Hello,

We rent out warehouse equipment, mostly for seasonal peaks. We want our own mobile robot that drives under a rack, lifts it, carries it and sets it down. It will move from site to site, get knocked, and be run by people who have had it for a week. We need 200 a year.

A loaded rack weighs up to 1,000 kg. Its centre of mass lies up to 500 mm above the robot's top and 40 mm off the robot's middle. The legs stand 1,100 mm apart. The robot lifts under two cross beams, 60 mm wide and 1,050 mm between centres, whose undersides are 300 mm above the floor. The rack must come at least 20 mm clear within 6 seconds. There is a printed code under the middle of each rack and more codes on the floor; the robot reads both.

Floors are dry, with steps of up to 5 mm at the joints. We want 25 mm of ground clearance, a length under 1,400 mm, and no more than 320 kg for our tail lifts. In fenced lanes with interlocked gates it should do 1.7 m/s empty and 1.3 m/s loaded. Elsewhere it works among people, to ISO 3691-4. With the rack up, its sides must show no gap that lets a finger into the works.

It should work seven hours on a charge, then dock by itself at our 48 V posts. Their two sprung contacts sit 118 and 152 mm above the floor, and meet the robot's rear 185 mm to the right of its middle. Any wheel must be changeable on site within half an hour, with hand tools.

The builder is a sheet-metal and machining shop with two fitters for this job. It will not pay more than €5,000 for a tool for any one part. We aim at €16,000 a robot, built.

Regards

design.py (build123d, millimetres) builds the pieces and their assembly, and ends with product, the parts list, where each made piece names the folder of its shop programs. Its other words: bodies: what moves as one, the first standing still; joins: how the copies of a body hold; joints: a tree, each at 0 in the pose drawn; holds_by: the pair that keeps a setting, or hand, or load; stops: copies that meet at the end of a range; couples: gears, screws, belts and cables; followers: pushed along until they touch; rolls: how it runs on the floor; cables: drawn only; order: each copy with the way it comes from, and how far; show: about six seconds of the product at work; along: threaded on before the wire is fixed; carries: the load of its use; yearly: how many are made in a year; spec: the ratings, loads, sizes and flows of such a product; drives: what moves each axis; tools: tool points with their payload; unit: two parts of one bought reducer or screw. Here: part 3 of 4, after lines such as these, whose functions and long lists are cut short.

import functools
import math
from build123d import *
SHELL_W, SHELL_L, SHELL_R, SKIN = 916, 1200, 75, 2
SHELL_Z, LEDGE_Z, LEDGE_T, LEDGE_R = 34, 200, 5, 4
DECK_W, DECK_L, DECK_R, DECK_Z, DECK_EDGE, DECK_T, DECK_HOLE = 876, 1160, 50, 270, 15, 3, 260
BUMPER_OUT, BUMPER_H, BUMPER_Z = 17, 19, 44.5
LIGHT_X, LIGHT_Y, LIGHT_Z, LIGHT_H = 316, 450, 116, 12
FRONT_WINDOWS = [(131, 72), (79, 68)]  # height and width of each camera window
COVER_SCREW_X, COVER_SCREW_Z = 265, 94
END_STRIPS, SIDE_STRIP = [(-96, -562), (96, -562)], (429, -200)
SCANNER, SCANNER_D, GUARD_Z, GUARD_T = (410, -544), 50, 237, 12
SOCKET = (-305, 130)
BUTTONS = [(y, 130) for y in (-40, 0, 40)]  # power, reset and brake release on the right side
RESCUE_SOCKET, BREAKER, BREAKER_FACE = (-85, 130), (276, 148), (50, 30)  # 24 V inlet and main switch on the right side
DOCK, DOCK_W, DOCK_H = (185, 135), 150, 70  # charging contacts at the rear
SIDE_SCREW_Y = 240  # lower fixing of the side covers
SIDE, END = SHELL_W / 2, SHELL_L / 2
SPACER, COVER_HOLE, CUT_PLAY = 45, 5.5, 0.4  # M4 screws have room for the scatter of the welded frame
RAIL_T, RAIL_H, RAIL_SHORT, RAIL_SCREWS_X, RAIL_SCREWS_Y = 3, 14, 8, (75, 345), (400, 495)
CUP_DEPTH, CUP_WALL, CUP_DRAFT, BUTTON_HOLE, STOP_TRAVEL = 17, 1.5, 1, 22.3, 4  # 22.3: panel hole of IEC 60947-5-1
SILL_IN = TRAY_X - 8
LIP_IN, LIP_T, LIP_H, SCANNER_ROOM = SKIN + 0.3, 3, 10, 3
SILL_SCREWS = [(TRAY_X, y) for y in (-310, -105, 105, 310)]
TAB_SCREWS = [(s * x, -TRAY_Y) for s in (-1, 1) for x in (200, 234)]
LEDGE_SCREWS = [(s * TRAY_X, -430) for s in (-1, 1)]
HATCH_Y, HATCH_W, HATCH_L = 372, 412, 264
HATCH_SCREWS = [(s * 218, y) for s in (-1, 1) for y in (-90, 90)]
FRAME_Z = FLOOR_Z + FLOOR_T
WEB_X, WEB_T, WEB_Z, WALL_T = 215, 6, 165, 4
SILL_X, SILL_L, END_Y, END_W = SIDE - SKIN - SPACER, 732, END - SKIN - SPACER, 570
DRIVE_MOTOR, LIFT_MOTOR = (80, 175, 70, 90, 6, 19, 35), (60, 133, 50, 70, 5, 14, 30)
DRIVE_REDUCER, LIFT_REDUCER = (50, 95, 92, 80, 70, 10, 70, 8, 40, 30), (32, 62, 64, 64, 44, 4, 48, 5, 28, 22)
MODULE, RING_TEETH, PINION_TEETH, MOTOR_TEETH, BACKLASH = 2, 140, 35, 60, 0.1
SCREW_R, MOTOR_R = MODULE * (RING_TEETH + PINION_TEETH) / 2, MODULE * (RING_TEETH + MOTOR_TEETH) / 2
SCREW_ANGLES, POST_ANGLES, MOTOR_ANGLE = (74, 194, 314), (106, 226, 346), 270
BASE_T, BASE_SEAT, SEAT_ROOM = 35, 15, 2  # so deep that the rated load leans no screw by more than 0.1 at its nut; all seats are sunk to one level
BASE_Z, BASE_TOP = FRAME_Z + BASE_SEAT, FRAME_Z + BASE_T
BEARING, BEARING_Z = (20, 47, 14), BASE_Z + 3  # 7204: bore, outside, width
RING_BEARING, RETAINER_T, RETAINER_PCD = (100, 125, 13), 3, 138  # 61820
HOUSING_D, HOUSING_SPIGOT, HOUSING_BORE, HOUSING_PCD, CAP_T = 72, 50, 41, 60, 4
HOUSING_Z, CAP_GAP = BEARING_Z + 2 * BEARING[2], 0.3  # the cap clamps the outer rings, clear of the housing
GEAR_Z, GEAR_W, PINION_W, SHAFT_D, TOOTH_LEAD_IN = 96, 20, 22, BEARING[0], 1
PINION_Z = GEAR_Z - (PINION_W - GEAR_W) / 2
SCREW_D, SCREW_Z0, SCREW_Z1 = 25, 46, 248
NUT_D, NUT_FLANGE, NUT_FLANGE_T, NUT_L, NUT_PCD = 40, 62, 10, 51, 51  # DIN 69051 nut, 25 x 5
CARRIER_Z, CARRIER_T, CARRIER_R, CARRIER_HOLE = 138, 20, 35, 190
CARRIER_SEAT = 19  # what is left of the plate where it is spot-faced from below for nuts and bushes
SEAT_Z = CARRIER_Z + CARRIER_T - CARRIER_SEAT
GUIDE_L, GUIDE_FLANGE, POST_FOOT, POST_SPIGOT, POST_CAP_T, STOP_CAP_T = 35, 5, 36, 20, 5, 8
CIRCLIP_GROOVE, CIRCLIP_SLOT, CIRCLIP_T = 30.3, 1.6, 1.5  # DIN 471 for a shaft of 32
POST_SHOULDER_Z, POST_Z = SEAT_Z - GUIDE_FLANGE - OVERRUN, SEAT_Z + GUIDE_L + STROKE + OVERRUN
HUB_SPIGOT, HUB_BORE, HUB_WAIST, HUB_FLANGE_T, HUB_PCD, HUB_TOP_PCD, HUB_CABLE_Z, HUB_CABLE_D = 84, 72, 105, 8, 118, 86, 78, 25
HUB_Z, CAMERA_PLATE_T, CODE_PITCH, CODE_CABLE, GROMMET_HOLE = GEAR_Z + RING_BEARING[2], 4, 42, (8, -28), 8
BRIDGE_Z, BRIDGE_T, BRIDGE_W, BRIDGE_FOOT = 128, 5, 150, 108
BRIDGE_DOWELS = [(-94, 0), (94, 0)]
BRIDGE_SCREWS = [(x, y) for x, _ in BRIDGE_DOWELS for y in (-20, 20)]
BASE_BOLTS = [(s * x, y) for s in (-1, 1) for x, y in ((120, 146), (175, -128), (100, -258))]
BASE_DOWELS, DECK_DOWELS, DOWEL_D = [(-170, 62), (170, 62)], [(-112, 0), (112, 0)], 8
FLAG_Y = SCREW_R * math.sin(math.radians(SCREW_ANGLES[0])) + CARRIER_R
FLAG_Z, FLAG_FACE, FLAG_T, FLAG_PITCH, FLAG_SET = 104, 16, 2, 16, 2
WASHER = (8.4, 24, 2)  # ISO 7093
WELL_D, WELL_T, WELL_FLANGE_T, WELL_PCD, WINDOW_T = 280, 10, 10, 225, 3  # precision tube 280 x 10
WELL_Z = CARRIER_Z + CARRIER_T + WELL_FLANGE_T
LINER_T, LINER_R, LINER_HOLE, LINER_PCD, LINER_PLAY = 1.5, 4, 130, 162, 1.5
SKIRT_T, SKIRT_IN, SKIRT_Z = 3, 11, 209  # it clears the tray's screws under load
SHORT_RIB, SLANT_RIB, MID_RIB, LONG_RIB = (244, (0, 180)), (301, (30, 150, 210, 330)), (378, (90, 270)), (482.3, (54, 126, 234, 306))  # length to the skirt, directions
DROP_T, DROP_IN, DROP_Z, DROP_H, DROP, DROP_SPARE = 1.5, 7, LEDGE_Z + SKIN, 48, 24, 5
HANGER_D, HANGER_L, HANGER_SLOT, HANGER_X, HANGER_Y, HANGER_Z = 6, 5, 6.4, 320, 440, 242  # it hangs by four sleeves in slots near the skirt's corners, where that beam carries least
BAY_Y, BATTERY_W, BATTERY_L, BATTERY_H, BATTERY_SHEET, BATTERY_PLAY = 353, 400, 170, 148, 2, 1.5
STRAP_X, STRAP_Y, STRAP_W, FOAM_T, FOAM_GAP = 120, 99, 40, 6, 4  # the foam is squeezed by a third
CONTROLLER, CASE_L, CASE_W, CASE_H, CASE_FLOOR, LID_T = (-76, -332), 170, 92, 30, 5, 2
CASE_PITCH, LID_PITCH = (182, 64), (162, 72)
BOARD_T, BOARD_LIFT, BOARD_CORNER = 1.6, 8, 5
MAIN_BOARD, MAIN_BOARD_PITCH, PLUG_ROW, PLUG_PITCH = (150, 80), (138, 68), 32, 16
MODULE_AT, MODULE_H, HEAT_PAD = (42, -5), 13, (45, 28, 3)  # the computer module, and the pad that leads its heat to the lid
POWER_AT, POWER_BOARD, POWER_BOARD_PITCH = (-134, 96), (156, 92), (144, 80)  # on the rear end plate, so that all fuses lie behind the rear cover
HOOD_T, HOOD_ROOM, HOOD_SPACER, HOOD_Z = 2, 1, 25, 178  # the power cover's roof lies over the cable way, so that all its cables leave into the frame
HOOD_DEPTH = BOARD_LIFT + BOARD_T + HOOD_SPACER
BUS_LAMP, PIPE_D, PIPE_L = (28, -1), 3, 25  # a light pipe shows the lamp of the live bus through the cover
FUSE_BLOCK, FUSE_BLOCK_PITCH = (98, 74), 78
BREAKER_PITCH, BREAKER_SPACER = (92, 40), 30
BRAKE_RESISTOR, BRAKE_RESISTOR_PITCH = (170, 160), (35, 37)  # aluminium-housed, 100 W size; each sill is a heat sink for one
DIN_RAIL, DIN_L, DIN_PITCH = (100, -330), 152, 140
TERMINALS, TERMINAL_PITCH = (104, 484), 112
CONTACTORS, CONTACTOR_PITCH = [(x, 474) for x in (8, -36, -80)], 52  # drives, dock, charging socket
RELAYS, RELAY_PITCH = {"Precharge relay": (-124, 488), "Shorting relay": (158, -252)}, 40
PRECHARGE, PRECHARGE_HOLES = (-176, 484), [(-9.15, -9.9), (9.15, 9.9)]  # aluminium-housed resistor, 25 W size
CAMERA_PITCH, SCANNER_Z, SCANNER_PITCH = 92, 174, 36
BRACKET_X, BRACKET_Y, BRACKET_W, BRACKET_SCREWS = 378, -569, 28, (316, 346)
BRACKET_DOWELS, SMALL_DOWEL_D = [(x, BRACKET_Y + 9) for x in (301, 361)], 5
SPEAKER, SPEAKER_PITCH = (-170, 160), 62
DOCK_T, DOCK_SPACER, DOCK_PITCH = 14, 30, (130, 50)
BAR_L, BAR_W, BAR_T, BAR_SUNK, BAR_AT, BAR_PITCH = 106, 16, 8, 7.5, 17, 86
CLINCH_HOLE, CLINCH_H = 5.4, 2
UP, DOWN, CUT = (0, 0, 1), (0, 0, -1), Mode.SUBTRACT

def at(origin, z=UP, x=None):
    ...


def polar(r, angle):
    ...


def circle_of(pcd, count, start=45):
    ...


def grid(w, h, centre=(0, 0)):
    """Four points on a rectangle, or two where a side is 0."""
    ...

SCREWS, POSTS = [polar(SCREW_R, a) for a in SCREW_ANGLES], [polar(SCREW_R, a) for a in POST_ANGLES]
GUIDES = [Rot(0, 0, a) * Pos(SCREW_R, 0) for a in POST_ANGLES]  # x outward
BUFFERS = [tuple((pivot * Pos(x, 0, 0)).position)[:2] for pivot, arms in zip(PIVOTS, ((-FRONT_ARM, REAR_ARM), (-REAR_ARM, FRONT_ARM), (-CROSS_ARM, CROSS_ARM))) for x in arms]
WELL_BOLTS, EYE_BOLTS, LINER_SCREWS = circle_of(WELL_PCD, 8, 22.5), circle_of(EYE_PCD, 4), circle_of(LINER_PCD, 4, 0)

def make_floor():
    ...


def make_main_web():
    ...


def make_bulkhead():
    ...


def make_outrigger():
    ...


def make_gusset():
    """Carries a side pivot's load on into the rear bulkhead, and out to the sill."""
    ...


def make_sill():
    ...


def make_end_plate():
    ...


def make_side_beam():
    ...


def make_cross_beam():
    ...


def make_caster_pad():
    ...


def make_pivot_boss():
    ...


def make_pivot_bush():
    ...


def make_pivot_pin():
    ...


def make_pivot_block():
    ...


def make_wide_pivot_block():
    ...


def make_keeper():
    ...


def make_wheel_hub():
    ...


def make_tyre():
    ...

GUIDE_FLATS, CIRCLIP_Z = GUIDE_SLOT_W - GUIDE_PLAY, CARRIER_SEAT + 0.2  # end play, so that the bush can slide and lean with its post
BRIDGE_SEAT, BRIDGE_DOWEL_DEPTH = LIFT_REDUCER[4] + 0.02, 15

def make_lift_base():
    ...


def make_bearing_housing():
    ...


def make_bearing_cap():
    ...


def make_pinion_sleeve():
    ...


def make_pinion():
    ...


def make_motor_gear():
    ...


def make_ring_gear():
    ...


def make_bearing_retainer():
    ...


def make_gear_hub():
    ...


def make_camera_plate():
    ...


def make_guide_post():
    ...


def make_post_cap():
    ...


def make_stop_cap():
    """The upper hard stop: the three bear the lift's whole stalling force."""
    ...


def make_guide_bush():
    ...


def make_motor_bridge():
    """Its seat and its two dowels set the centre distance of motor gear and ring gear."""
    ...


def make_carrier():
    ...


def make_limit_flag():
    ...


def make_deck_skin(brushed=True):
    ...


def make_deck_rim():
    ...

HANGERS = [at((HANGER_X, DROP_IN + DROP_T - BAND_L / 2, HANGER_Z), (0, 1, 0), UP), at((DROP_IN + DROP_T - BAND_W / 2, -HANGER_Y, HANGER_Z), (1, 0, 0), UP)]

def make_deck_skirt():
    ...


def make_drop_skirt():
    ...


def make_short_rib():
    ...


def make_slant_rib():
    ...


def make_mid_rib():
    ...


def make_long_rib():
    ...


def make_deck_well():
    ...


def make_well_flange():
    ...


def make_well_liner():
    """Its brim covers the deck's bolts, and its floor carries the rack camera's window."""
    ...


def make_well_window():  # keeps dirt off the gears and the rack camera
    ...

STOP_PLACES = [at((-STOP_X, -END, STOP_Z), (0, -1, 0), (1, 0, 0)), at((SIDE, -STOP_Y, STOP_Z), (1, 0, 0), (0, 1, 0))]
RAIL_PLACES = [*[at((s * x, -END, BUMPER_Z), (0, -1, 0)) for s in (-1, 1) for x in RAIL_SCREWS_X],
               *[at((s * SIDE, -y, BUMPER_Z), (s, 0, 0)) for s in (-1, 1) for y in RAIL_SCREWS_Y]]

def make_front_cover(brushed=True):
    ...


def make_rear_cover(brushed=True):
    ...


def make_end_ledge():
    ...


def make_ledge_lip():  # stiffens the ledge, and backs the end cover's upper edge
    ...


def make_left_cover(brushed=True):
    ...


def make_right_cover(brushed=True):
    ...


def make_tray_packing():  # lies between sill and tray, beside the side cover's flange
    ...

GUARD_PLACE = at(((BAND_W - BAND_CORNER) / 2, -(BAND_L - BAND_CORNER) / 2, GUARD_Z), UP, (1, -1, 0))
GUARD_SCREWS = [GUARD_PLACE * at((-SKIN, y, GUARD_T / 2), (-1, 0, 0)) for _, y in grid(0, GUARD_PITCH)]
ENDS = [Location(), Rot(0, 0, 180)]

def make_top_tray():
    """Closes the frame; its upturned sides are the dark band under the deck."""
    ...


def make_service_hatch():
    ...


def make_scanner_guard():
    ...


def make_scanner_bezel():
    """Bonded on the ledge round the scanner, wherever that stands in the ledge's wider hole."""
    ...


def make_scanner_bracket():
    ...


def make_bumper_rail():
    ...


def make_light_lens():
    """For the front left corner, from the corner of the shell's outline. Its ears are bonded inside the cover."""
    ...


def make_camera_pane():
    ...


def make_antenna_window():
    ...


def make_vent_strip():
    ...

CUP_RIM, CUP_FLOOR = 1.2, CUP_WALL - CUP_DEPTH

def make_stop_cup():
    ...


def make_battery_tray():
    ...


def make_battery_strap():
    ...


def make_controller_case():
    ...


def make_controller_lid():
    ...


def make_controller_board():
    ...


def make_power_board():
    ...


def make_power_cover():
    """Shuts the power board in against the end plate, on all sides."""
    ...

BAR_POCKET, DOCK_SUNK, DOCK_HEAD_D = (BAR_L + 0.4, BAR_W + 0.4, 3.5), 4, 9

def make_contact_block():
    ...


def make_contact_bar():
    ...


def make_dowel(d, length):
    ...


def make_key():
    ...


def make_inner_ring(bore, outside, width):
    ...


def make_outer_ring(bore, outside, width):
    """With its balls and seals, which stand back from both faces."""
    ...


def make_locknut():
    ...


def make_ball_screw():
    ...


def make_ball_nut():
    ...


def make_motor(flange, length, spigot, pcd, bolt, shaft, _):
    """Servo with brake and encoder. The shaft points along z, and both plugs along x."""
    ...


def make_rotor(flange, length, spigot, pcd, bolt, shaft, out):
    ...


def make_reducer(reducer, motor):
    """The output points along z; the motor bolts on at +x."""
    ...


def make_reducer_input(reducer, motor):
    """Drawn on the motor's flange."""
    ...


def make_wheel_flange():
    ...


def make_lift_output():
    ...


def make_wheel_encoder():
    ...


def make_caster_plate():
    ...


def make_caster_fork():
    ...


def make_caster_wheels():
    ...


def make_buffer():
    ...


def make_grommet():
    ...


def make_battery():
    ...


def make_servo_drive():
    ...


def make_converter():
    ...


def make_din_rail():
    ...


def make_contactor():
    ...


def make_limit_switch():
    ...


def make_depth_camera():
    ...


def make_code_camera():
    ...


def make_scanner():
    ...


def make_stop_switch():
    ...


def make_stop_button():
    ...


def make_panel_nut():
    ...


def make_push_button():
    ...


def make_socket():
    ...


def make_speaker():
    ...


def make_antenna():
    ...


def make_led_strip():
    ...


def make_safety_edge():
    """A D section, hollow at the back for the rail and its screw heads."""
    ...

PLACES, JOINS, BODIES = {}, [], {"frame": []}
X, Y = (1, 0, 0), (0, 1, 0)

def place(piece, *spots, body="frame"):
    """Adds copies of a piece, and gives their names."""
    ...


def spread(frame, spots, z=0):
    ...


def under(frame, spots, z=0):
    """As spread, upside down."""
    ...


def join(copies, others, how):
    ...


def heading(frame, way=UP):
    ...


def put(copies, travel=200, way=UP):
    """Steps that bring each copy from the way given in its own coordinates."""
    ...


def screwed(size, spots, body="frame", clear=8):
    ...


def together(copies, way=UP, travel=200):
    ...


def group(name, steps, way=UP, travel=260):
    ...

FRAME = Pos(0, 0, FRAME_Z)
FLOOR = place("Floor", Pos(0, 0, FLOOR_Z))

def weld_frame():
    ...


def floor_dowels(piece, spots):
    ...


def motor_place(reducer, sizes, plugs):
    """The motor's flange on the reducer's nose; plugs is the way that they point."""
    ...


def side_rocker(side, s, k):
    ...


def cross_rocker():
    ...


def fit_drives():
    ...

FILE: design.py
def in_mesh(teeth, radius, angle, z):
    """A gear that stands at this angle from the ring gear, turned so that their teeth mesh."""
    return Pos(*polar(radius, angle), z) * Rot(0, 0, angle + 180 - (0.5 - angle * RING_TEETH / 360 % 1) * 360 / teeth)


def build_carrier():
    top = Pos(0, 0, CARRIER_Z)
    carrier, bushes = place("Carrier", top, body="deck"), place("Guide bush", *[guide * Pos(0, 0, SEAT_Z) for guide in GUIDES], body="deck")
    dowels, flag = place("Dowel", *spread(top, DECK_DOWELS, 9), body="deck"), top * Pos(0, FLAG_Y, CARRIER_T / 2)
    clips = place("Circlip", *[guide * Pos(0, 0, SEAT_Z + CIRCLIP_Z + CIRCLIP_SLOT - CIRCLIP_T) for guide in GUIDES], body="deck")
    join(dowels, carrier, "press")
    JOINS.extend([clip, bush, "snap"] for clip, bush in zip(clips, bushes))
    return [{"put": carrier}, *put(bushes, 50, DOWN), *put(clips, 25), *put(dowels, 30), *put(place("Limit flag", flag, body="deck"), 20, Y),
            *screwed("Screw M4x8", spread(flag * at((0, FLAG_T, 0), Y, X), grid(FLAG_PITCH, 0)), "deck")]


NUTS = [Pos(*spot, SEAT_Z) * Rot(0, 0, angle) for spot, angle in zip(SCREWS, SCREW_ANGLES)]


def build_screw(k):
    """One ball screw with its pinion goes into its bearings, and is locked there."""
    here, body, turned = Pos(*SCREWS[k]), f"screw {k + 1}", functools.partial(in_mesh, PINION_TEETH, SCREW_R, SCREW_ANGLES[k])
    steps = put(place("Bearing housing", here * Pos(0, 0, BASE_Z)), 30)
    for z in (BEARING_Z, BEARING_Z + BEARING[2]):
        steps += together([*place("Screw bearing outer", here * Pos(0, 0, z)), *place("Screw bearing inner", here * Pos(0, 0, z), body=body)], UP, 50)
    steps += [*put(place("Bearing cap", here * Pos(0, 0, HOUSING_Z)), 30), *screwed("Screw M5x45", spread(here, circle_of(HOUSING_PCD, 4), HOUSING_Z + CAP_T)),
              *put(place("Pinion sleeve", here * Pos(0, 0, HOUSING_Z), body=body), 30)]
    screw, pinion = place("Ball screw", turned(SCREW_Z0), body=body), place("Pinion", turned(PINION_Z), body=body)
    unit = [{"put": [*screw, *place("Ball nut", NUTS[k], body="deck")]}, *put(place("Key", turned(GEAR_Z + GEAR_W / 2), body=body), 15, X), *put(pinion, 80, DOWN)]
    return [*steps, *group(body, unit, UP, 80), *put(place("Locknut", here * Pos(0, 0, BEARING_Z), body=body), 30, DOWN)]


def build_lift_drive():
    bridge, base = Pos(0, -MOTOR_R, BRIDGE_Z), Pos(0, -MOTOR_R, BASE_TOP)
    reducer, turned = bridge * at((0, 0, 0), DOWN, (-1, 0, 0)), functools.partial(in_mesh, MOTOR_TEETH, MOTOR_R, MOTOR_ANGLE)
    motor, cap = motor_place(reducer, LIFT_REDUCER, (0, -1, 0)), turned(GEAR_Z) * Rot(180, 0, 0)
    unit = [*place("Lift reducer", reducer), *place("Lift reducer input", motor, body="lift rotor"),
            *place("Lift reducer output", turned(BRIDGE_Z) * Rot(180, 0, 0), body="motor gear")]
    steps = [{"put": place("Motor bridge", bridge)}, *together(unit, UP, 50), *screwed("Screw M5x16", spread(reducer, grid(LIFT_REDUCER[6], LIFT_REDUCER[6]), BRIDGE_T)),
             *put(place("Key", turned(GEAR_Z + GEAR_W / 2), body="motor gear"), 15, X), *put(place("Motor gear", turned(GEAR_Z), body="motor gear"), 80, DOWN),
             *put(place("Post cap", cap, body="motor gear"), 50), *screwed("Button screw M8x16", [cap * Pos(0, 0, POST_CAP_T)], "motor gear")]
    dowels = place("Dowel", *spread(base, BRIDGE_DOWELS, -BRIDGE_DOWEL_DEPTH))
    join(dowels, ["Lift base-1"], "press")
    return [*put(dowels, 30), *group("lift drive", steps), *screwed("Screw M6x16", spread(base, BRIDGE_SCREWS, BRIDGE_T)),
            *together([*place("Lift motor", motor), *place("Lift motor rotor", motor, body="lift rotor")], (-1, 0, 0), 50),
            *screwed("Screw M5x20", under(motor, circle_of(LIFT_MOTOR[3], 4), -8))]


def build_lift():
    base, plate = Pos(0, 0, BASE_Z), Pos(0, 0, HUB_Z)
    steps = [{"put": place("Lift base", FRAME)}, *put(place("Gear hub", base), 30), *screwed("Screw M6x20", spread(base, circle_of(HUB_PCD, 4), HUB_FLANGE_T))]
    steps += [step for k in range(len(SCREWS)) for step in build_screw(k)]
    steps += [*put(place("Guide post", *spread(base, POSTS)), 40), *put(place("Post cap", *under(FRAME, POSTS)), 20), *screwed("Button screw M8x16", under(FRAME, POSTS, -POST_CAP_T))]
    # Each screw is turned until its nut, held square, lies on a height gauge; the ring gear then times the three, to half a tooth or 0.07 mm
    ring, outer = place("Ring gear", Pos(0, 0, GEAR_Z), body="ring gear"), place("Ring bearing outer", Pos(0, 0, GEAR_Z), body="ring gear")
    retainer = at((0, 0, GEAR_Z), DOWN, X)
    steps += group("ring gear", [{"put": ring}, *together([*outer, *place("Ring bearing inner", Pos(0, 0, GEAR_Z))], DOWN, 30),
                                 *put(place("Bearing retainer", retainer, body="ring gear"), 20),
                                 *screwed("Button screw M5x12", spread(retainer, circle_of(RETAINER_PCD, 4), RETAINER_T), "ring gear")])
    cameras = [plate * Pos(0, 0, CAMERA_PLATE_T), plate * at((0, 0, 0), DOWN, Y)]
    disc, grommet = place("Camera plate", plate), place("Grommet", plate * Pos(*CODE_CABLE))
    join(grommet, disc, "snap")
    steps += group("code cameras", [{"put": disc}, *put(grommet, 15), *put(place("Code camera", *cameras), 30),
                                    *screwed("Screw M3x8", [p for camera in cameras for p in spread(camera, grid(CODE_PITCH, 0), 4)])])
    steps += screwed("Screw M5x12", spread(plate, circle_of(HUB_TOP_PCD, 4, 0), CAMERA_PLATE_T))
    steps += [*build_lift_drive(), *group("carrier", build_carrier())]
    steps += screwed("Screw M6x30", [p for nut in NUTS for p in spread(nut, circle_of(NUT_PCD, 4), CARRIER_SEAT)], "deck")
    steps += [*put(place("Stop cap", *spread(Location(), POSTS, POST_Z)), 20), *screwed("Button screw M8x20", spread(Location(), POSTS, POST_Z + STOP_CAP_T))]
    return [*floor_dowels("Dowel", BASE_DOWELS), *group("lift", steps), *put(place("Washer", *spread(FRAME, BASE_BOLTS, BASE_T)), 20),
            *screwed("Screw M8x45", spread(FRAME, BASE_BOLTS, BASE_T + WASHER[2]))]


# Units on the rail: place along it, then width, length, shoulder, top and poles
RAIL_UNITS = {"Safety controller": (-40, (67.5, 96, 82, 104, 3)), "Ethernet switch": (11, (32, 92, 86, 96, 1)), "Logic terminals": (46, (36, 76, 36, 46, 4))}


def fit_electrics():
    case, rail, bay = FRAME * Pos(*CONTROLLER), FRAME * Pos(*DIN_RAIL), FRAME * Pos(0, BAY_Y)
    terminals, contactors = FRAME * Pos(*TERMINALS), spread(FRAME, CONTACTORS)
    lid, pad = place("Controller lid", case * Pos(0, 0, CASE_H)), place("Thermal pad", case * Pos(*MODULE_AT, CASE_H))
    join(pad, lid, "glue")
    inside = [{"put": place("Controller case", case)}, *put(place("Spacer M3x8", *spread(case, grid(*MAIN_BOARD_PITCH), CASE_FLOOR)), 40),
              *put(place("Controller board", case * Pos(0, 0, CASE_FLOOR + BOARD_LIFT)), 40),
              *screwed("Screw M3x6", spread(case, grid(*MAIN_BOARD_PITCH), CASE_FLOOR + BOARD_LIFT + BOARD_T)),
              *group("lid", [{"put": lid}, *put(pad, 10, DOWN)], UP, 20), *screwed("Screw M3x8", spread(case, grid(*LID_PITCH), CASE_H + LID_T))]
    steps = [*group("controller", inside), *screwed("Screw M5x12", spread(case, grid(*CASE_PITCH), CASE_FLOOR))]
    names = place("DIN rail", rail)
    steps += [*put(names), *screwed("Button screw M5x8", spread(rail, grid(DIN_PITCH, 0), 1))]
    for piece, (x, _) in RAIL_UNITS.items():
        unit = place(piece, rail * Pos(x, 0, 0))
        join(unit, names, "snap")
        steps += put(unit)
    steps += [*put(place("Power terminals", terminals)), *screwed("Screw M5x12", spread(terminals, grid(TERMINAL_PITCH, 0), 4))]
    steps += [*put(place("Contactor", *contactors)), *screwed("Screw M5x12", [p for c in contactors for p in spread(c, grid(0, CONTACTOR_PITCH), 4)])]
    resistor = FRAME * Pos(*PRECHARGE)
    steps += [*put(place("Precharge resistor", resistor)), *screwed("Screw M3x6", spread(resistor, PRECHARGE_HOLES, 2))]
    for piece, spot in RELAYS.items():
        relay = FRAME * Pos(*spot) * Rot(0, 0, 90)
        steps += [*put(place(piece, relay)), *screwed("Screw M3x8", spread(relay, grid(RELAY_PITCH, 0), 4))]
    steps += [*put(place("Battery tray", bay)), *put(place("Battery", bay * Pos(0, 0, BATTERY_SHEET)))]
    for k, seat in enumerate(spread(bay, grid(2 * STRAP_X, 0), BATTERY_SHEET), 1):
        strap, foam = place("Battery strap", seat), place("Foam pad", seat * Pos(0, 0, BATTERY_H + FOAM_GAP))
        join(foam, strap, "glue")
        steps += group(f"strap {k}", [{"put": strap}, *put(foam, 170, DOWN)])
    return [*steps, *screwed("Screw M6x12", spread(bay, grid(2 * STRAP_X, 2 * STRAP_Y), 2 * BATTERY_SHEET))]


NOSE, TAIL = (end * at((0, -END_Y, 0), (0, -1, 0), X) for end in ENDS)  # the end plates' outer faces
SILLS = [at((s * SILL_X, 0, 0), (s, 0, 0), (0, s, 0)) for s in (1, -1)]
CAMERAS = [*spread(NOSE, [(0, z) for z, _ in FRONT_WINDOWS]), TAIL * Pos(0, FRONT_WINDOWS[0][0], 0)]


def fit_power():
    """What a fitter needs after a fault stands outside the frame: the main switch in the right cover, the fuses behind the rear one."""
    board, breaker = TAIL * Pos(*POWER_AT), SILLS[1] * Pos(-BREAKER[0], BREAKER[1], BREAKER_SPACER)
    hood, pipe = place("Power cover", board), place("Light pipe", board * Pos(*BUS_LAMP, HOOD_DEPTH + HOOD_T))
    join(pipe, hood, "glue")
    steps = [*put(place("Spacer M3x8", *spread(board, grid(*POWER_BOARD_PITCH))), 30), *put(place("Power board", board * Pos(0, 0, BOARD_LIFT)), 60),
             *put(place("Spacer M3x25", *spread(board, grid(*POWER_BOARD_PITCH), BOARD_LIFT + BOARD_T)), 30), *group("power cover", [{"put": hood}, *put(pipe, 35)], Y, 60),
             *screwed("Screw M3x6", spread(board, grid(*POWER_BOARD_PITCH), HOOD_DEPTH + HOOD_T)),
             *put(place("Fuse block", TAIL * Pos(*FUSE_BLOCK)), 60), *screwed("Screw M4x8", spread(TAIL, grid(FUSE_BLOCK_PITCH, 0, FUSE_BLOCK), 4))]
    for sill, s in zip(SILLS, (1, -1)):
        resistor = sill * Pos(s * BRAKE_RESISTOR[0], BRAKE_RESISTOR[1])
        steps += [*put(place("Braking resistor", resistor), 60), *screwed("Screw M4x8", spread(resistor, grid(*BRAKE_RESISTOR_PITCH), 4))]
    return [*steps, *put(place("Spacer M4x30", *spread(breaker, grid(*BREAKER_PITCH), -BREAKER_SPACER)), 30), *put(place("Breaker", breaker), 80),
            *screwed("Screw M4x8", spread(breaker, grid(*BREAKER_PITCH), 3))]


def fit_sensors():
    steps = [*put(place("Depth camera", *CAMERAS), 40), *screwed("Screw M4x8", [p for camera in CAMERAS for p in spread(camera, grid(CAMERA_PITCH, 0), 4)])]
    steps += floor_dowels("Small dowel", [(s * x, s * y) for s in (1, -1) for x, y in BRACKET_DOWELS])
    for name, end in zip(("front", "rear"), ENDS):
        scanner = end * Pos(*SCANNER, SCANNER_Z)
        steps += group(f"{name} scanner", [{"put": place("Scanner bracket", end * Pos(BRACKET_X, BRACKET_Y, FRAME_Z))}, *put(place("Scanner", scanner), 30),
                                           *screwed("Screw M3x8", under(scanner, grid(0, SCANNER_PITCH), -WALL_T))])
        steps += screwed("Screw M5x12", spread(end * FRAME, [(x, BRACKET_Y) for x in BRACKET_SCREWS], WALL_T))
    dock, speaker = TAIL * Pos(*DOCK, DOCK_SPACER), SILLS[0] * Pos(*SPEAKER)
    steps += put(place("Spacer M4x30", *spread(dock, grid(*DOCK_PITCH), -DOCK_SPACER)), 30)
    steps += group("dock contacts", [{"put": place("Contact block", dock)}, *put(place("Contact bar", *spread(dock, grid(0, 2 * BAR_AT), DOCK_T - BAR_SUNK)), 30),
                                     *screwed("Screw M5x12", under(dock, grid(BAR_PITCH, 2 * BAR_AT))),
                                     *screwed("Button screw M5x8", under(dock, grid(0, 2 * BAR_AT), DOCK_T - BAR_SUNK))], Y, 40)
    steps += screwed("Screw M4x16", spread(dock, grid(*DOCK_PITCH), DOCK_T - DOCK_SUNK))
    return [*steps, *put(place("Speaker", speaker), 40), *screwed("Screw M4x8", spread(speaker, grid(SPEAKER_PITCH, 0), 3))]


STOPS = [end * spot * Pos(0, 0, CUP_FLOOR) for end in ENDS for spot in STOP_PLACES]


def fit_ledge(k):
    """The antennas lie under the front windows; the rear ones are blind."""
    end = ENDS[k]
    ledge, lip = place("End ledge", end * Pos(0, 0, LEDGE_Z - LEDGE_T)), place("Ledge lip", end * Pos(0, 0, LEDGE_Z - LEDGE_T - LIP_H))
    strips = place("Antenna window", *spread(end, END_STRIPS, LEDGE_Z))
    join(lip, ledge, "weld")  # TIG stitches from inside
    join(strips, ledge, "glue")
    steps = [{"put": ledge}, *put(lip, 20, DOWN), *put(strips, 20)]
    if k == 0:
        antennas = place("Antenna", *spread(end, END_STRIPS, LEDGE_Z))
        JOINS.extend([a, b, "glue"] for a, b in zip(antennas, strips))
        steps += put(antennas, 30, DOWN)
    return group(f"ledge {k + 1}", steps)


def fit_end_cover(k, piece, panes):
    end = ENDS[k]
    cover = place(piece, end)
    nuts = place("Clinch nut", *[end * spot * Pos(0, 0, -SKIN) * Rot(180, 0, 0) for spot in RAIL_PLACES])
    panes = place("Camera pane", *[camera * Pos(0, 0, SPACER - SKIN) for camera in panes])
    join(nuts, cover, "press")
    join(panes, cover, "glue")
    steps = [{"put": cover}, *put(nuts, 15), *put(panes, 20, DOWN)]
    for s in (1, -1):
        corner = end * Pos(s * SIDE, -END, LIGHT_Z) * Rot(0, 90 - 90 * s, 0)
        lens, leds = place("Light lens", corner), place("LED strip", corner)
        join(lens, cover + leds, "glue")
        steps += [*put(lens, 30, (-1, 1, 0)), *put(leds, 30, (-1, 1, 0))]
    for n in (2 * k, 2 * k + 1):
        cup = place("Stop cup", STOPS[n] * Pos(0, 0, -CUP_FLOOR))
        join(cup, cover, "glue")
        steps += [*put(cup, 30), *together([*place("Stop switch", STOPS[n]), *place("Stop button", STOPS[n], body=f"stop {n + 1}")], heading(STOPS[n]), 70),
                  *put(place("Panel nut", STOPS[n] * Pos(0, 0, -CUP_WALL)), 45, DOWN)]
    posts = spread((NOSE, TAIL)[k], grid(2 * COVER_SCREW_X, 0, (0, COVER_SCREW_Z)))
    rail, edge = place("Bumper rail", end * Pos(0, 0, BUMPER_Z)), place("Safety edge", end * Pos(0, 0, BUMPER_Z))
    join(edge, rail, "glue")  # by its own foam tape
    steps += [*put(rail, 260, (0, -1, 0)), *screwed("Button screw M4x8", [end * spot * Pos(0, 0, RAIL_T) for spot in RAIL_PLACES]), *put(edge, 260, (0, -1, 0))]
    return [*put(place("Spacer M4x45", *posts), 30), *group(piece.lower(), steps, heading(end, (0, -1, 0))),
            *screwed("Button screw M4x8", [p * Pos(0, 0, SPACER + SKIN) for p in posts])]


def fit_side_cover(k, piece, fittings):
    s, face = 1 - 2 * k, SILLS[k] * Pos(0, 0, SPACER + SKIN)
    cover, vent = place(piece, Pos(s * SIDE, 0, 0)), place("Vent strip", Pos(s * SIDE_STRIP[0], SIDE_STRIP[1], LEDGE_Z) * Rot(0, 0, 90))
    posts, steps = grid(2 * SIDE_SCREW_Y, 0, (0, COVER_SCREW_Z)), [{"put": cover}, *put(vent, 20)]
    join(vent, cover, "glue")
    for fitting, spots in fittings.items():
        spots = [(s * y, z) for y, z in spots]
        steps += [*put(place(fitting, *spread(face, spots)), 50), *put(place("Panel nut", *spread(face, spots, -SKIN)), 45, DOWN)]
    return [*put(place("Spacer M4x45", *spread(SILLS[k], posts)), 30), *group(piece.lower(), steps, (s, 0, 0), 120), *screwed("Button screw M4x8", spread(face, posts))]


def close_top():
    top = Pos(0, 0, LEDGE_Z)
    hatches = spread(top, grid(0, 2 * HATCH_Y))
    tray, nuts = place("Top tray", top), place("Clinch nut", *[p for hatch in hatches for p in under(hatch, HATCH_SCREWS)])
    join(nuts, tray, "press")
    ledges = [*fit_ledge(0), *fit_ledge(1)]
    bezels = place("Scanner bezel", *[end * GUARD_PLACE * Pos(0, 0, LEDGE_Z - GUARD_Z) for end in ENDS])
    JOINS.extend([bezel, f"End ledge-{n}", "glue"] for n, bezel in enumerate(bezels, 1))
    return [*ledges, *put(place("Tray packing", *[end * Pos(SILL_IN, 0, LEDGE_Z - SKIN) for end in ENDS]), 30), *group("top tray", [{"put": tray}, *put(nuts, 15)]),
            *screwed("Button screw M4x8", [p for end in ENDS for p in spread(end * top, SILL_SCREWS + LEDGE_SCREWS, SKIN)]),
            *screwed("Button screw M4x12", [p for end in ENDS for p in spread(end * top, TAB_SCREWS, SKIN)]), *put(bezels, 70),
            *put(place("Scanner guard", *[end * GUARD_PLACE for end in ENDS]), 40), *screwed("Button screw M4x8", [end * screw for end in ENDS for screw in GUARD_SCREWS]),
            *put(place("Service hatch", *[hatch * Pos(0, 0, SKIN) for hatch in hatches]), 70),
            *screwed("Button screw M4x8", [p for hatch in hatches for p in spread(hatch, HATCH_SCREWS, 2 * SKIN)])]


def hang_drop_skirt():
    body, seats = "drop skirt", [end * hanger for end in ENDS for hanger in HANGERS]
    halves, nuts = place("Drop skirt", *[end * Pos(0, 0, DROP_Z) for end in ENDS], body=body), place("Clinch nut", *seats, body=body)
    JOINS.extend([[*halves, "weld"], *[[nut, halves[k // len(HANGERS)], "press"] for k, nut in enumerate(nuts)]])  # TIG butt seams, ground flush
    return [*group(body, [{"put": halves[:1]}, *put(halves[1:], 60), *put(nuts, 15)], DOWN, 80),
            *put(place("Hanger sleeve", *[seat * Pos(0, 0, CLINCH_H) for seat in seats], body=body), 15),
            *screwed("Screw M4x8", [seat * Pos(0, 0, CLINCH_H + HANGER_L) for seat in seats], body)]


def fit_deck():
    below, seat = Pos(0, 0, DECK_Z - DECK_T), Pos(0, 0, WELL_Z)
    skin, well, flange = place("Deck skin", below, body="deck"), place("Deck well", seat, body="deck"), place("Well flange", seat * Pos(0, 0, -WELL_FLANGE_T), body="deck")
    rims = place("Deck rim", *[end * Pos(0, 0, DECK_Z - DECK_EDGE) for end in ENDS], body="deck")
    liner, pane = place("Well liner", seat, body="deck"), place("Well window", seat * Pos(0, 0, LINER_T), body="deck")
    skirts, ribs = place("Deck skirt", *[end * Pos(0, 0, SKIRT_Z) for end in ENDS], body="deck"), []
    for piece, (_, angles) in (("Mid rib", MID_RIB), ("Long rib", LONG_RIB), ("Slant rib", SLANT_RIB), ("Short rib", SHORT_RIB)):
        for angle in angles:
            rib, half = place(piece, below * Rot(0, 0, angle) * at((WELL_D / 2, 0, 0), (0, -1, 0), X), body="deck"), int(angle < 180)
            join(rib, [skirts[half], *[rims[half]] * (piece == "Long rib")], "weld")
            ribs += rib
    join(well + rims + skirts + ribs, skin, "weld")  # stitched from below, so that the top stays clean
    join(ribs + flange, well, "weld")
    JOINS.extend([*halves, "weld"] for halves in (rims, skirts))
    join(pane, liner, "glue")
    steps = [{"put": skin}, *put(well, 30, DOWN), *put(rims[:1], 30, DOWN), *put(rims[1:], 30, DOWN), *put(ribs, 120, (0, -1, 0)),
             *put(skirts[:1], 80, DOWN), *put(skirts[1:], 80, DOWN), *put(flange, 30, DOWN), *hang_drop_skirt()]
    return [*group("deck", steps), *screwed("Screw M10x25", spread(seat, WELL_BOLTS), "deck"),
            *group("liner", [{"put": liner}, *put(pane, 100)]), *screwed("Button screw M4x8", spread(seat, LINER_SCREWS, LINER_T), "deck")]


ORDER = [*weld_frame(), *put(place("Buffer", *spread(FRAME, BUFFERS))), *side_rocker("left", 1, 0), *side_rocker("right", -1, 1), *cross_rocker(),
         *fit_drives(), *build_lift(), *fit_electrics(), *fit_power(), *fit_sensors(), *close_top(), *fit_deck(),
         *fit_end_cover(0, "Front cover", CAMERAS[:2]), *fit_end_cover(1, "Rear cover", CAMERAS[2:]),
         *fit_side_cover(0, "Left cover", {"Charge socket": [SOCKET]}), *fit_side_cover(1, "Right cover", {"Push button": BUTTONS, "Rescue socket": [RESCUE_SOCKET]})]


# ======== Cables
RED, BLACK, ORANGE, GREEN, BLUE, GREY, VIOLET, YELLOW = (f"{colour} plastic" for colour in ("#c62828", "#18181a", "#e8741c", "#2e8b45", "#2456b0", "#8a8d92", "#7a3fa8", "#e3c51c"))
BEND = 3.4  # a bend's radius, in diameters


def wire(name, d, finish, *corners, rides=None):
    """A cable from plug to plug, rounded at each corner. As far as its first bend it moves with the body that it rides on."""
    points = [Vector(*c) for c in corners]
    ways = [(b - a).normalized() for a, b in zip(points, points[1:])]
    marks = [(points[0], ways[0])]
    for p, before, after in zip(points[1:], ways, ways[1:]):
        reach = BEND * d * math.tan(math.radians(before.get_angle(after)) / 2)
        marks += [(p - before * reach, before), (p + after * reach, after)]
    marks.append((points[-1], ways[-1]))
    marks = [mark for mark, following in zip(marks, marks[1:]) if (following[0] - mark[0]).length > 0.5] + marks[-1:]
    return {"name": name, "d": d, "finish": finish,
            "through": [[rides if rides and k < 3 else "frame", [round(v, 2) for v in p], [round(v, 4) for v in way]] for k, (p, way) in enumerate(marks)]}


CABLES = [
    wire("left motor power and brake", 13, ORANGE, (264, -186, 148), (264, -60, 148), (284, 40, 188), (284, 166, 188), (194, 166, 188), (194, 166, 132), rides="left rocker"),
    wire("left motor encoder", 5, GREEN, (256, -256, 143), (256, -256, 172), (256, 136, 172), (196, 136, 172), (196, 136, 132), rides="left rocker"),
    wire("right motor power and brake", 13, ORANGE, (-264, -186, 148), (-264, -60, 148), (-284, 40, 188), (-284, 144, 188), (-194, 144, 188), (-194, 144, 132),
         rides="right rocker"),
    wire("right motor encoder", 5, GREEN, (-256, -256, 143), (-256, -256, 172), (-256, 172, 172), (-196, 172, 172), (-196, 172, 132), rides="right rocker"),
    wire("lift motor power and brake", 9, ORANGE, (-144, -243, 160), (-144, -284, 160), (80, -284, 160), (112, -284, 192), (156, -284, 192), (196, -244, 192), (196, -244, 132)),
    wire("lift motor's three phases to shorting relay", 6, ORANGE, (188, -256, 132), (188, -256, 156), (146, -256, 156), (150, -256, 78)),
    wire("lift motor encoder", 5, GREEN, (-180, -243, 160), (-180, -272, 160), (196, -272, 160), (196, -272, 132)),
    wire("battery plus to main switch", 8, RED, (60, 456, 164), (60, 492, 164), (32, 492, 192), (-176, 492, 192), (-344, 324, 192), (-344, 292, 160), (-391, 292, 160)),
    wire("battery minus to main switch", 8, BLACK, (44, 456, 164), (44, 492, 164), (-144, 492, 164), (-164, 492, 184), (-336, 320, 184), (-336, 296, 160), (-372, 260, 160),
         (-391, 260, 160)),
    wire("main switch to plus bar", 8, RED, (-391, 292, 136), (-336, 292, 136), (-336, 332, 176), (-196, 472, 176), (92, 472, 176), (92, 472, 70)),
    wire("main switch to minus bar", 8, BLACK, (-391, 260, 136), (-332, 260, 136), (-332, 308, 184), (-204, 436, 184), (-204, 496, 124), (92, 496, 124), (92, 496, 70)),
    wire("plus bar to drive contactor", 8, RED, (68, 472, 70), (68, 472, 124), (68, 500, 152), (8, 500, 152), (8, 464, 116), (8, 464, 97)),
    wire("drive contactor to power board", 8, RED, (8, 484, 97), (8, 484, 128), (36, 484, 156), (128, 576, 156), (128, 576, 78)),
    wire("minus bar to power board", 8, BLACK, (116, 496, 70), (116, 496, 166), (108, 576, 166), (108, 576, 137)),
    wire("left drive plus", 6, RED, (180, 568, 109.5), (168, 568, 158), (168, 520, 158), (180, 464, 184), (224, 420, 184), (224, 204, 184), (200, 204, 160), (200, 204, 132)),
    wire("left drive minus", 6, BLACK, (192, 568, 132.5), (172, 572, 170), (172, 530, 170), (252, 450, 184), (252, 192, 184), (200, 192, 184), (200, 192, 132)),
    wire("right drive plus", 6, RED, (72, 568, 109.5), (72, 568, 172), (72, 500, 172), (-224, 500, 172), (-224, 132, 172), (-200, 108, 172), (-200, 108, 132)),
    wire("right drive minus", 6, BLACK, (84, 568, 132.5), (84, 568, 164), (84, 508, 164), (24, 508, 176), (-232, 508, 176), (-232, 152, 176), (-200, 120, 176), (-200, 120, 132)),
    wire("lift drive plus", 4, RED, (148, 568, 109.5), (148, 568, 172), (220, 496, 172), (220, -188, 172), (200, -208, 172), (200, -208, 132)),
    wire("lift drive minus", 4, BLACK, (160, 568, 132.5), (160, 568, 148), (160, 536, 180), (232, 464, 180), (232, -188, 180), (200, -220, 180), (200, -220, 132)),
    wire("left braking resistor, two cores", 5, ORANGE, (424, 137, 160), (424, 104, 160), (396, 104, 160), (304, 196, 160), (288, 196, 176), (188, 196, 176), (188, 196, 132)),
    wire("right braking resistor, two cores", 5, ORANGE, (-424, 137, 160), (-424, 104, 160), (-396, 104, 160), (-372, 128, 160), (-356, 128, 176), (-340, 112, 176),
         (-188, 112, 176), (-188, 112, 132)),
    wire("plus bar to fuse block", 8, RED, (140, 472, 70), (140, 472, 104), (60, 504, 104), (0, 520, 79), (0, 572, 79), (-66, 572, 79)),
    wire("precharge fuse to its relay", 2, RED, (-130, 568, 74), (-172, 568, 74), (-172, 520, 74), (-132, 480, 80), (-132, 480, 64)),
    wire("precharge relay to resistor", 2, RED, (-128, 496, 64), (-128, 496, 76), (-143, 484, 76), (-143, 484, 44), (-151, 484, 44)),
    wire("precharge resistor to its fused terminal on the power board", 2, RED, (-201, 484, 44), (-208, 484, 44), (-208, 484, 92), (-156, 536, 160), (66, 536, 160),
         (68, 582, 160), (68, 582, 74), (66, 567, 74)),
    wire("logic fuse to converter", 3, RED, (-130, 568, 60), (-192, 568, 60), (-192, 460, 168), (-216, 460, 168), (-216, -268, 168), (-188, -296, 168), (-188, -296, 132)),
    wire("minus bar to converter", 3, BLACK, (140, 496, 70), (140, 496, 168), (-220, 496, 168), (-220, -284, 168), (-200, -304, 168), (-200, -304, 132)),
    wire("charging fuse to dock contactor", 4, RED, (-130, 568, 88), (-156, 568, 88), (-156, 464, 88), (-124, 464, 120), (-36, 464, 120), (-36, 464, 97)),
    wire("on to socket contactor", 4, RED, (-41.5, 464, 92), (-74.5, 464, 92)),
    wire("dock plus to its contactor", 4, RED, (-184, 586.75, 152), (-184, 484, 152), (-36, 484, 152), (-36, 484, 97)),
    wire("dock minus", 4, BLACK, (-184, 586.75, 120), (-184, 540, 120), (24, 540, 120), (68, 496, 120), (68, 496, 70)),
    wire("socket plus to its contactor", 4, RED, (430, -300, 132), (400, -300, 132), (400, 236, 132), (400, 280, 176), (196, 484, 176), (-80, 484, 176), (-80, 484, 97)),
    wire("socket minus", 4, BLACK, (430, -308, 132), (400, -308, 132), (400, -260, 180), (400, 276, 180), (180, 496, 180), (180, 496, 60), (148, 496, 60)),
    wire("socket's pilot pins", 3, YELLOW, (430, -304, 124), (272, -304, 124), (272, -348, 168), (76, -348, 168), (76, -348, 142)),
    wire("converter to 24 V terminals, two cores", 5, BLUE, (-200, -268, 132), (-200, -268, 184), (-172, -268, 184), (-140, -236, 184), (156, -236, 184), (156, -300, 184),
         (156, -300, 74)),
    wire("rescue socket to 24 V terminals, two cores", 5, BLUE, (-430, -84, 132), (-400, -84, 132), (-400, -124, 172), (-400, -152, 172), (-192, -360, 172), (144, -360, 172),
         (144, -360, 74)),
    wire("24 V to safety controller", 4, BLUE, (132, -300, 74), (132, -300, 88), (132, -288, 100), (132, -288, 144), (88, -288, 144), (88, -288, 120)),
    wire("24 V to Ethernet switch", 4, BLUE, (156, -360, 74), (156, -360, 112), (156, -368, 124), (156, -368, 148), (112, -368, 148), (112, -368, 124)),
    wire("24 V to controller", 4, BLUE, (144, -300, 74), (144, -300, 148), (-20, -300, 148), (-20, -300, 53)),
    wire("rack camera", 3.5, GREEN, (8, -16, 128), (8, -28, 128), (8, -28, 80), (8, -60, 80), (80, -60, 80), (80, -276, 80), (104, -276, 80), (104, -276, 156), (104, -308, 156),
         (104, -308, 134)),
    wire("floor camera", 3.5, GREEN, (-4, -16, 84), (-4, -60, 84), (80, -60, 84), (80, -272, 84), (120, -272, 84), (120, -272, 156), (120, -308, 156), (120, -308, 134)),
    wire("controller to Ethernet switch", 4, GREEN, (-20, -364, 66.2), (-20, -364, 156), (52, -364, 156), (80, -336, 156), (104, -336, 156), (104, -336, 134)),
    wire("safety controller to Ethernet switch", 4, GREEN, (76, -316, 142), (76, -316, 160), (112, -328, 160), (112, -328, 134)),
    wire("controller to safety controller", 4, GREY, (-100, -300, 53), (-100, -300, 108), (-100, -288, 120), (-100, -288, 144), (52, -288, 144), (52, -288, 120)),
    wire("CAN to lift drive", 4, VIOLET, (-84, -300, 53), (-84, -300, 160), (-84, -292, 172), (-84, -292, 196), (188, -292, 196), (188, -292, 132)),
    wire("quick stop, torque-off, brake release and 24 V to lift drive", 4, YELLOW, (76, -288, 120), (76, -288, 160), (156, -288, 160), (172, -304, 160), (200, -304, 160), (200, -304, 132)),
    wire("CAN, quick stop, torque-off, brake release and 24 V on to left drive", 5, VIOLET, (200, -292, 132), (200, -292, 172), (244, -292, 172), (244, 116, 172),
         (200, 116, 172), (200, 116, 132)),
    wire("CAN, quick stop, torque-off, brake release and 24 V on to right drive", 5, VIOLET, (188, 108, 132), (188, 108, 192), (188, 220, 192), (-188, 220, 192),
         (-188, 220, 164), (-188, 204, 148), (-188, 204, 132)),
    wire("CAN on to battery", 4, VIOLET, (-200, 196, 132), (-200, 196, 168), (-200, 224, 168), (-204, 232, 168), (-204, 252, 168), (-204, 264, 156), (-204, 472, 156),
         (-32, 472, 156), (-32, 450, 156)),

    wire("upper front camera", 5, GREEN, (0, -553, 132), (0, -524, 132), (0, -524, 192), (0, -352, 192), (104, -352, 192), (104, -352, 134)),
    wire("lower front camera", 5, GREEN, (0, -553, 80), (0, -524, 80), (120, -524, 80), (120, -524, 168), (120, -352, 168), (120, -352, 134)),
    wire("rear camera", 5, GREEN, (0, 553, 132), (0, 504, 132), (0, 460, 176), (224, 460, 176), (224, -200, 176), (104, -320, 176), (104, -320, 134)),
    wire("front scanner data", 5, GREEN, (404, -544, 174), (404, -544, 144), (308, -544, 144), (276, -544, 176), (120, -544, 176), (120, -336, 176), (120, -336, 134)),
    wire("rear scanner data", 5, GREEN, (-404, 544, 174), (-404, 544, 148), (-404, 412, 148), (-404, 388, 172), (-236, 220, 172), (-236, -320, 172), (120, -320, 172),
         (120, -320, 134)),
    wire("front scanner's field outputs and field select", 4, YELLOW, (416, -544, 174), (416, -544, 136), (268, -544, 136), (268, -544, 168), (88, -544, 168), (88, -372, 168),
         (88, -372, 120)),
    wire("rear scanner's field outputs and field select", 4, YELLOW, (-416, 544, 174), (-416, 544, 148), (-416, 496, 148), (-416, 496, 192), (-240, 496, 192),
         (-240, -336, 192), (64, -336, 192), (64, -336, 156), (64, -288, 156), (64, -288, 120)),
    wire("upper front camera's field output", 3, YELLOW, (6, -553, 128), (6, -528, 128), (30, -528, 188), (30, -372, 188), (30, -372, 120)),
    wire("lower front camera's field output", 3, YELLOW, (6, -553, 84), (6, -532, 84), (38, -532, 188), (38, -372, 188), (38, -372, 120)),
    wire("rear camera's field output", 3, YELLOW, (6, 553, 128), (6, 504, 128), (6, 456, 180), (228, 456, 180), (228, -120, 180), (40, -308, 180), (40, -308, 142)),
    wire("front stop", 4, YELLOW, (-296, -565.5, 156), (-296, -512, 156), (-296, -512, 188), (-8, -512, 188), (-8, -372, 188), (-8, -372, 152), (52, -372, 152), (52, -372, 120)),
    wire("left stop", 4, YELLOW, (428, -444, 165.5), (428, -444, 188), (356, -372, 188), (76, -372, 188), (76, -372, 120)),
    wire("rear stop", 4, YELLOW, (296, 565.5, 156), (296, 508, 156), (296, 508, 191), (296, -292, 191), (248, -292, 191), (232, -308, 191), (84, -308, 191), (84, -308, 142)),
    wire("right stop", 4, YELLOW, (-428, 444, 165.5), (-428, 444, 188), (-212, 228, 188), (-212, -308, 188), (56, -308, 188), (56, -308, 142)),
    wire("front safety edge", 4, YELLOW, (-152, -606, 44), (-152, -564, 44), (-152, -564, 184), (-152, -520, 184), (0, -520, 184), (0, -372, 184), (64, -372, 184),
         (64, -372, 120)),
    wire("rear safety edge", 4, YELLOW, (152, 606, 44), (152, 560, 44), (256, 560, 44), (256, 560, 188), (256, -152, 188), (84, -324, 188), (84, -324, 142)),
    wire("drive contactor coil and mirror contact", 4, YELLOW, (8, 493.5, 72), (8, 524, 72), (124, 524, 188), (212, 436, 188), (212, -168, 188), (56, -324, 188), (56, -324, 142)),
    wire("dock contactor coil", 4, GREY, (-36, 493.5, 72), (-36, 516, 72), (-132, 516, 168), (-212, 436, 168), (-212, 412, 192), (-212, -300, 192), (-68, -300, 192),
         (-68, -300, 53)),
    wire("socket contactor coil and mirror contact", 4, YELLOW, (-80, 493.5, 72), (-80, 516, 72), (-188, 516, 180), (-228, 476, 180), (-228, -316, 180), (64, -316, 180),
         (64, -316, 142)),
    wire("precharge relay coil", 3, YELLOW, (-116, 488, 64), (-116, 488, 96), (-188, 488, 168), (-228, 448, 168), (-228, -332, 168), (64, -332, 168), (64, -332, 142)),
    wire("shorting relay coil and fourth contact", 3, YELLOW, (164, -260, 78), (164, -260, 96), (128, -278, 152), (128, -278, 166), (32, -308, 166), (32, -308, 142)),
    wire("left wheel encoder", 4, YELLOW, (209, 8, 88), (192, 8, 88), (192, 40, 88), (168, 40, 88), (60, -68, 88), (60, -236, 88), (60, -316, 168), (84, -340, 168),
         (84, -340, 142), rides="left rocker"),
    wire("right wheel encoder", 4, YELLOW, (-209, 8, 88), (-192, 8, 88), (-192, 40, 88), (-168, 40, 88), (20, -148, 88), (20, -280, 88), (20, -356, 164), (84, -356, 164),
         (84, -356, 142), rides="right rocker"),
    wire("lower limit switch", 3, YELLOW, (-22, 228, 88), (-100, 228, 88), (-100, -300, 88), (-40, -324, 160), (32, -324, 160), (32, -324, 142)),
    wire("upper limit switch", 3, YELLOW, (-22, 228, 160), (-96, 228, 160), (-96, 228, 88), (-96, -304, 88), (-40, -340, 160), (32, -340, 160), (32, -340, 142)),
    wire("deck down, to controller", 3, GREY, (30, -288, 120), (30, -288, 140), (-116, -300, 140), (-116, -300, 53)),
    wire("deck up, to controller", 3, GREY, (40, -288, 120), (40, -288, 136), (-132, -300, 136), (-132, -300, 53)),
    wire("front left light", 4, GREY, (320, -586.5, 116), (320, -560, 116), (120, -560, 116), (120, -560, 184), (120, -364, 184), (-36, -364, 184), (-36, -364, 53)),
    wire("front right light", 4, GREY, (-320, -586.5, 116), (-320, -524, 116), (-156, -524, 116), (-156, -508, 100), (-156, -404, 100), (-116, -364, 100), (-116, -364, 53)),
    wire("rear left light", 4, GREY, (320, 586.5, 116), (320, 556, 116), (280, 556, 116), (280, 556, 188), (280, 500, 188), (280, 488, 196), (280, -284, 196), (240, -284, 196),
         (224, -300, 196), (-52, -300, 196), (-52, -300, 160), (-52, -364, 160), (-52, -364, 53)),
    wire("rear right light", 4, GREY, (-320, 586.5, 116), (-320, 528, 116), (-320, 528, 188), (-280, 488, 188), (-244, 452, 196), (-244, -364, 196), (-100, -364, 196),
         (-100, -364, 53)),
    wire("power button", 4, GREY, (-426, -40, 132), (-400, -40, 132), (-400, -40, 188), (-400, -372, 188), (-132, -372, 188), (-132, -372, 96), (-132, -364, 84),
         (-132, -364, 53)),
    wire("power button to battery's wake input", 3, GREY, (-426, -36, 128), (-400, -36, 128), (-400, -36, 184), (-400, 244, 184), (-208, 244, 184), (-208, 244, 160),
         (-208, 468, 160), (-28, 468, 160), (-28, 450, 160)),
    wire("reset button", 4, YELLOW, (-426, 0, 132), (-392, 0, 132), (-392, 0, 188), (-392, -340, 188), (56, -340, 188), (56, -340, 142)),
    wire("brake release button", 4, YELLOW, (-426, 40, 132), (-404, 40, 132), (-404, 40, 180), (-404, -20, 180), (-392, -32, 180), (-392, -344, 180), (20, -344, 180),
         (32, -352, 180), (56, -352, 180), (56, -352, 142)),
    wire("speaker", 3, GREY, (424, -168, 135), (424, -168, 120), (388, -168, 120), (388, -168, 168), (128, -168, 168), (-68, -364, 168), (-68, -364, 53)),
    wire("left antenna", 2, BLACK, (96, -564, 198.5), (96, -564, 180), (124, -564, 180), (124, -376, 180), (124, -376, 140), (124, -368, 132), (124, -368, 124)),
    wire("right antenna", 2, BLACK, (-96, -564, 198.5), (-96, -564, 180), (-96, -368, 180), (-96, -368, 148), (100, -368, 148), (100, -368, 124)),
]


def copies(piece, solid):
    return [spot * solid for spot in PLACES[piece]]


if __name__ == "__main__":
    assembly = Compound(children=[
        *copies("Floor", make_floor()),  # Floor
        *copies("Main web", make_main_web()),  # Main web
        *copies("Bulkhead", make_bulkhead()),  # Bulkhead
        *copies("Outrigger", make_outrigger()),  # Outrigger
        *copies("Gusset", make_gusset()),  # Gusset
        *copies("Sill", make_sill()),  # Sill
        *copies("End plate", make_end_plate()),  # End plate
        *copies("Side beam", make_side_beam()),  # Side beam
        *copies("Cross beam", make_cross_beam()),  # Cross beam
        *copies("Caster pad", make_caster_pad()),  # Caster pad
        *copies("Pivot boss", make_pivot_boss()),  # Pivot boss
        *copies("Pivot bush", make_pivot_bush()),  # Pivot bush
        *copies("Pivot pin", make_pivot_pin()),  # Pivot pin
        *copies("Pivot block", make_pivot_block()),  # Pivot block
        *copies("Wide pivot block", make_wide_pivot_block()),  # Wide pivot block
        *copies("Keeper", make_keeper()),  # Keeper
        *copies("Wheel hub", make_wheel_hub()),  # Wheel hub
        *copies("Tyre", make_tyre()),  # Tyre
        *copies("Lift base", make_lift_base()),  # Lift base
        *copies("Bearing housing", make_bearing_housing()),  # Bearing housing
        *copies("Bearing cap", make_bearing_cap()),  # Bearing cap
        *copies("Pinion sleeve", make_pinion_sleeve()),  # Pinion sleeve
        *copies("Pinion", make_pinion()),  # Pinion
        *copies("Motor gear", make_motor_gear()),  # Motor gear
        *copies("Ring gear", make_ring_gear()),  # Ring gear
        *copies("Bearing retainer", make_bearing_retainer()),  # Bearing retainer
        *copies("Gear hub", make_gear_hub()),  # Gear hub
        *copies("Camera plate", make_camera_plate()),  # Camera plate
        *copies("Guide post", make_guide_post()),  # Guide post
        *copies("Post cap", make_post_cap()),  # Post cap
        *copies("Stop cap", make_stop_cap()),  # Stop cap
        *copies("Guide bush", make_guide_bush()),  # Guide bush
        *copies("Motor bridge", make_motor_bridge()),  # Motor bridge
        *copies("Carrier", make_carrier()),  # Carrier
        *copies("Limit flag", make_limit_flag()),  # Limit flag
        *copies("Deck skin", make_deck_skin()),  # Deck skin
        *copies("Deck rim", make_deck_rim()),  # Deck rim
        *copies("Deck skirt", make_deck_skirt()),  # Deck skirt
        *copies("Drop skirt", make_drop_skirt()),  # Drop skirt
        *copies("Short rib", make_short_rib()),  # Short rib
        *copies("Slant rib", make_slant_rib()),  # Slant rib
        *copies("Mid rib", make_mid_rib()),  # Mid rib
        *copies("Long rib", make_long_rib()),  # Long rib
        *copies("Deck well", make_deck_well()),  # Deck well
        *copies("Well flange", make_well_flange()),  # Well flange
        *copies("Well liner", make_well_liner()),  # Well liner
        *copies("Well window", make_well_window()),  # Well window
        *copies("Front cover", make_front_cover()),  # Front cover
        *copies("Rear cover", make_rear_cover()),  # Rear cover
        *copies("End ledge", make_end_ledge()),  # End ledge
        *copies("Ledge lip", make_ledge_lip()),  # Ledge lip
        *copies("Left cover", make_left_cover()),  # Left cover
        *copies("Right cover", make_right_cover()),  # Right cover
        *copies("Top tray", make_top_tray()),  # Top tray
        *copies("Tray packing", make_tray_packing()),  # Tray packing
        *copies("Service hatch", make_service_hatch()),  # Service hatch
        *copies("Scanner guard", make_scanner_guard()),  # Scanner guard
        *copies("Scanner bezel", make_scanner_bezel()),  # Scanner bezel
        *copies("Scanner bracket", make_scanner_bracket()),  # Scanner bracket
        *copies("Bumper rail", make_bumper_rail()),  # Bumper rail
        *copies("Light lens", make_light_lens()),  # Light lens
        *copies("Camera pane", make_camera_pane()),  # Camera pane
        *copies("Antenna window", make_antenna_window()),  # Antenna window
        *copies("Vent strip", make_vent_strip()),  # Vent strip
        *copies("Stop cup", make_stop_cup()),  # Stop cup
        *copies("Battery tray", make_battery_tray()),  # Battery tray
        *copies("Battery strap", make_battery_strap()),  # Battery strap
        *copies("Controller case", make_controller_case()),  # Controller case
        *copies("Controller lid", make_controller_lid()),  # Controller lid
        *copies("Controller board", make_controller_board()),  # Controller board
        *copies("Power board", make_power_board()),  # Power board
        *copies("Power cover", make_power_cover()),  # Power cover
        *copies("Contact block", make_contact_block()),  # Contact block
        *copies("Contact bar", make_contact_bar()),  # Contact bar
        *copies("Drive motor", make_motor(*DRIVE_MOTOR)),  # Drive motor
        *copies("Drive motor rotor", make_rotor(*DRIVE_MOTOR)),  # Drive motor rotor
        *copies("Drive reducer", make_reducer(DRIVE_REDUCER, DRIVE_MOTOR)),  # Drive reducer
        *copies("Drive reducer input", make_reducer_input(DRIVE_REDUCER, DRIVE_MOTOR)),  # Drive reducer input
        *copies("Drive reducer output", make_wheel_flange()),  # Drive reducer output
        *copies("Lift motor", make_motor(*LIFT_MOTOR)),  # Lift motor
        *copies("Lift motor rotor", make_rotor(*LIFT_MOTOR)),  # Lift motor rotor
        *copies("Lift reducer", make_reducer(LIFT_REDUCER, LIFT_MOTOR)),  # Lift reducer
        *copies("Lift reducer input", make_reducer_input(LIFT_REDUCER, LIFT_MOTOR)),  # Lift reducer input
        *copies("Lift reducer output", make_lift_output()),  # Lift reducer output
        *copies("Screw bearing outer", make_outer_ring(*BEARING)),  # Screw bearing outer
        *copies("Screw bearing inner", make_inner_ring(*BEARING)),  # Screw bearing inner
        *copies("Ring bearing outer", make_outer_ring(*RING_BEARING)),  # Ring bearing outer
        *copies("Ring bearing inner", make_inner_ring(*RING_BEARING)),  # Ring bearing inner
        *copies("Ball screw", make_ball_screw()),  # Ball screw
        *copies("Ball nut", make_ball_nut()),  # Ball nut
        *copies("Locknut", make_locknut()),  # Locknut
        *copies("Key", make_key()),  # Key
        *copies("Dowel", make_dowel(DOWEL_D, 20)),  # Dowel
        *copies("Small dowel", make_dowel(SMALL_DOWEL_D, 12)),  # Small dowel
        *copies("Wheel encoder", make_wheel_encoder()),  # Wheel encoder
        *copies("Caster plate", make_caster_plate()),  # Caster plate
        *copies("Caster fork", make_caster_fork()),  # Caster fork
        *copies("Caster wheels", make_caster_wheels()),  # Caster wheels
        *copies("Buffer", make_buffer()),  # Buffer
        *copies("Grommet", make_grommet()),  # Grommet
        *copies("Battery", make_battery()),  # Battery
        *copies("Servo drive", make_servo_drive()),  # Servo drive
        *copies("Converter", make_converter()),  # Converter
        *copies("DIN rail", make_din_rail()),  # DIN rail
        *copies("Contactor", make_contactor()),  # Contactor
        *copies("Limit switch", make_limit_switch()),  # Limit switch
        *copies("Depth camera", make_depth_camera()),  # Depth camera
        *copies("Code camera", make_code_camera()),  # Code camera
        *copies("Scanner", make_scanner()),  # Scanner
        *copies("Stop switch", make_stop_switch()),  # Stop switch
        *copies("Stop button", make_stop_button()),  # Stop button
        *copies("Panel nut", make_panel_nut()),  # Panel nut
        *copies("Push button", make_push_button()),  # Push button
        *copies("Charge socket", make_socket()),  # Charge socket
        *copies("Rescue socket", make_socket()),  # Rescue socket
        *copies("Speaker", make_speaker()),  # Speaker
        *copies("Antenna", make_antenna()),  # Antenna
        *copies("LED strip", make_led_strip()),  # LED strip
        *copies("Safety edge", make_safety_edge()),  # Safety edge
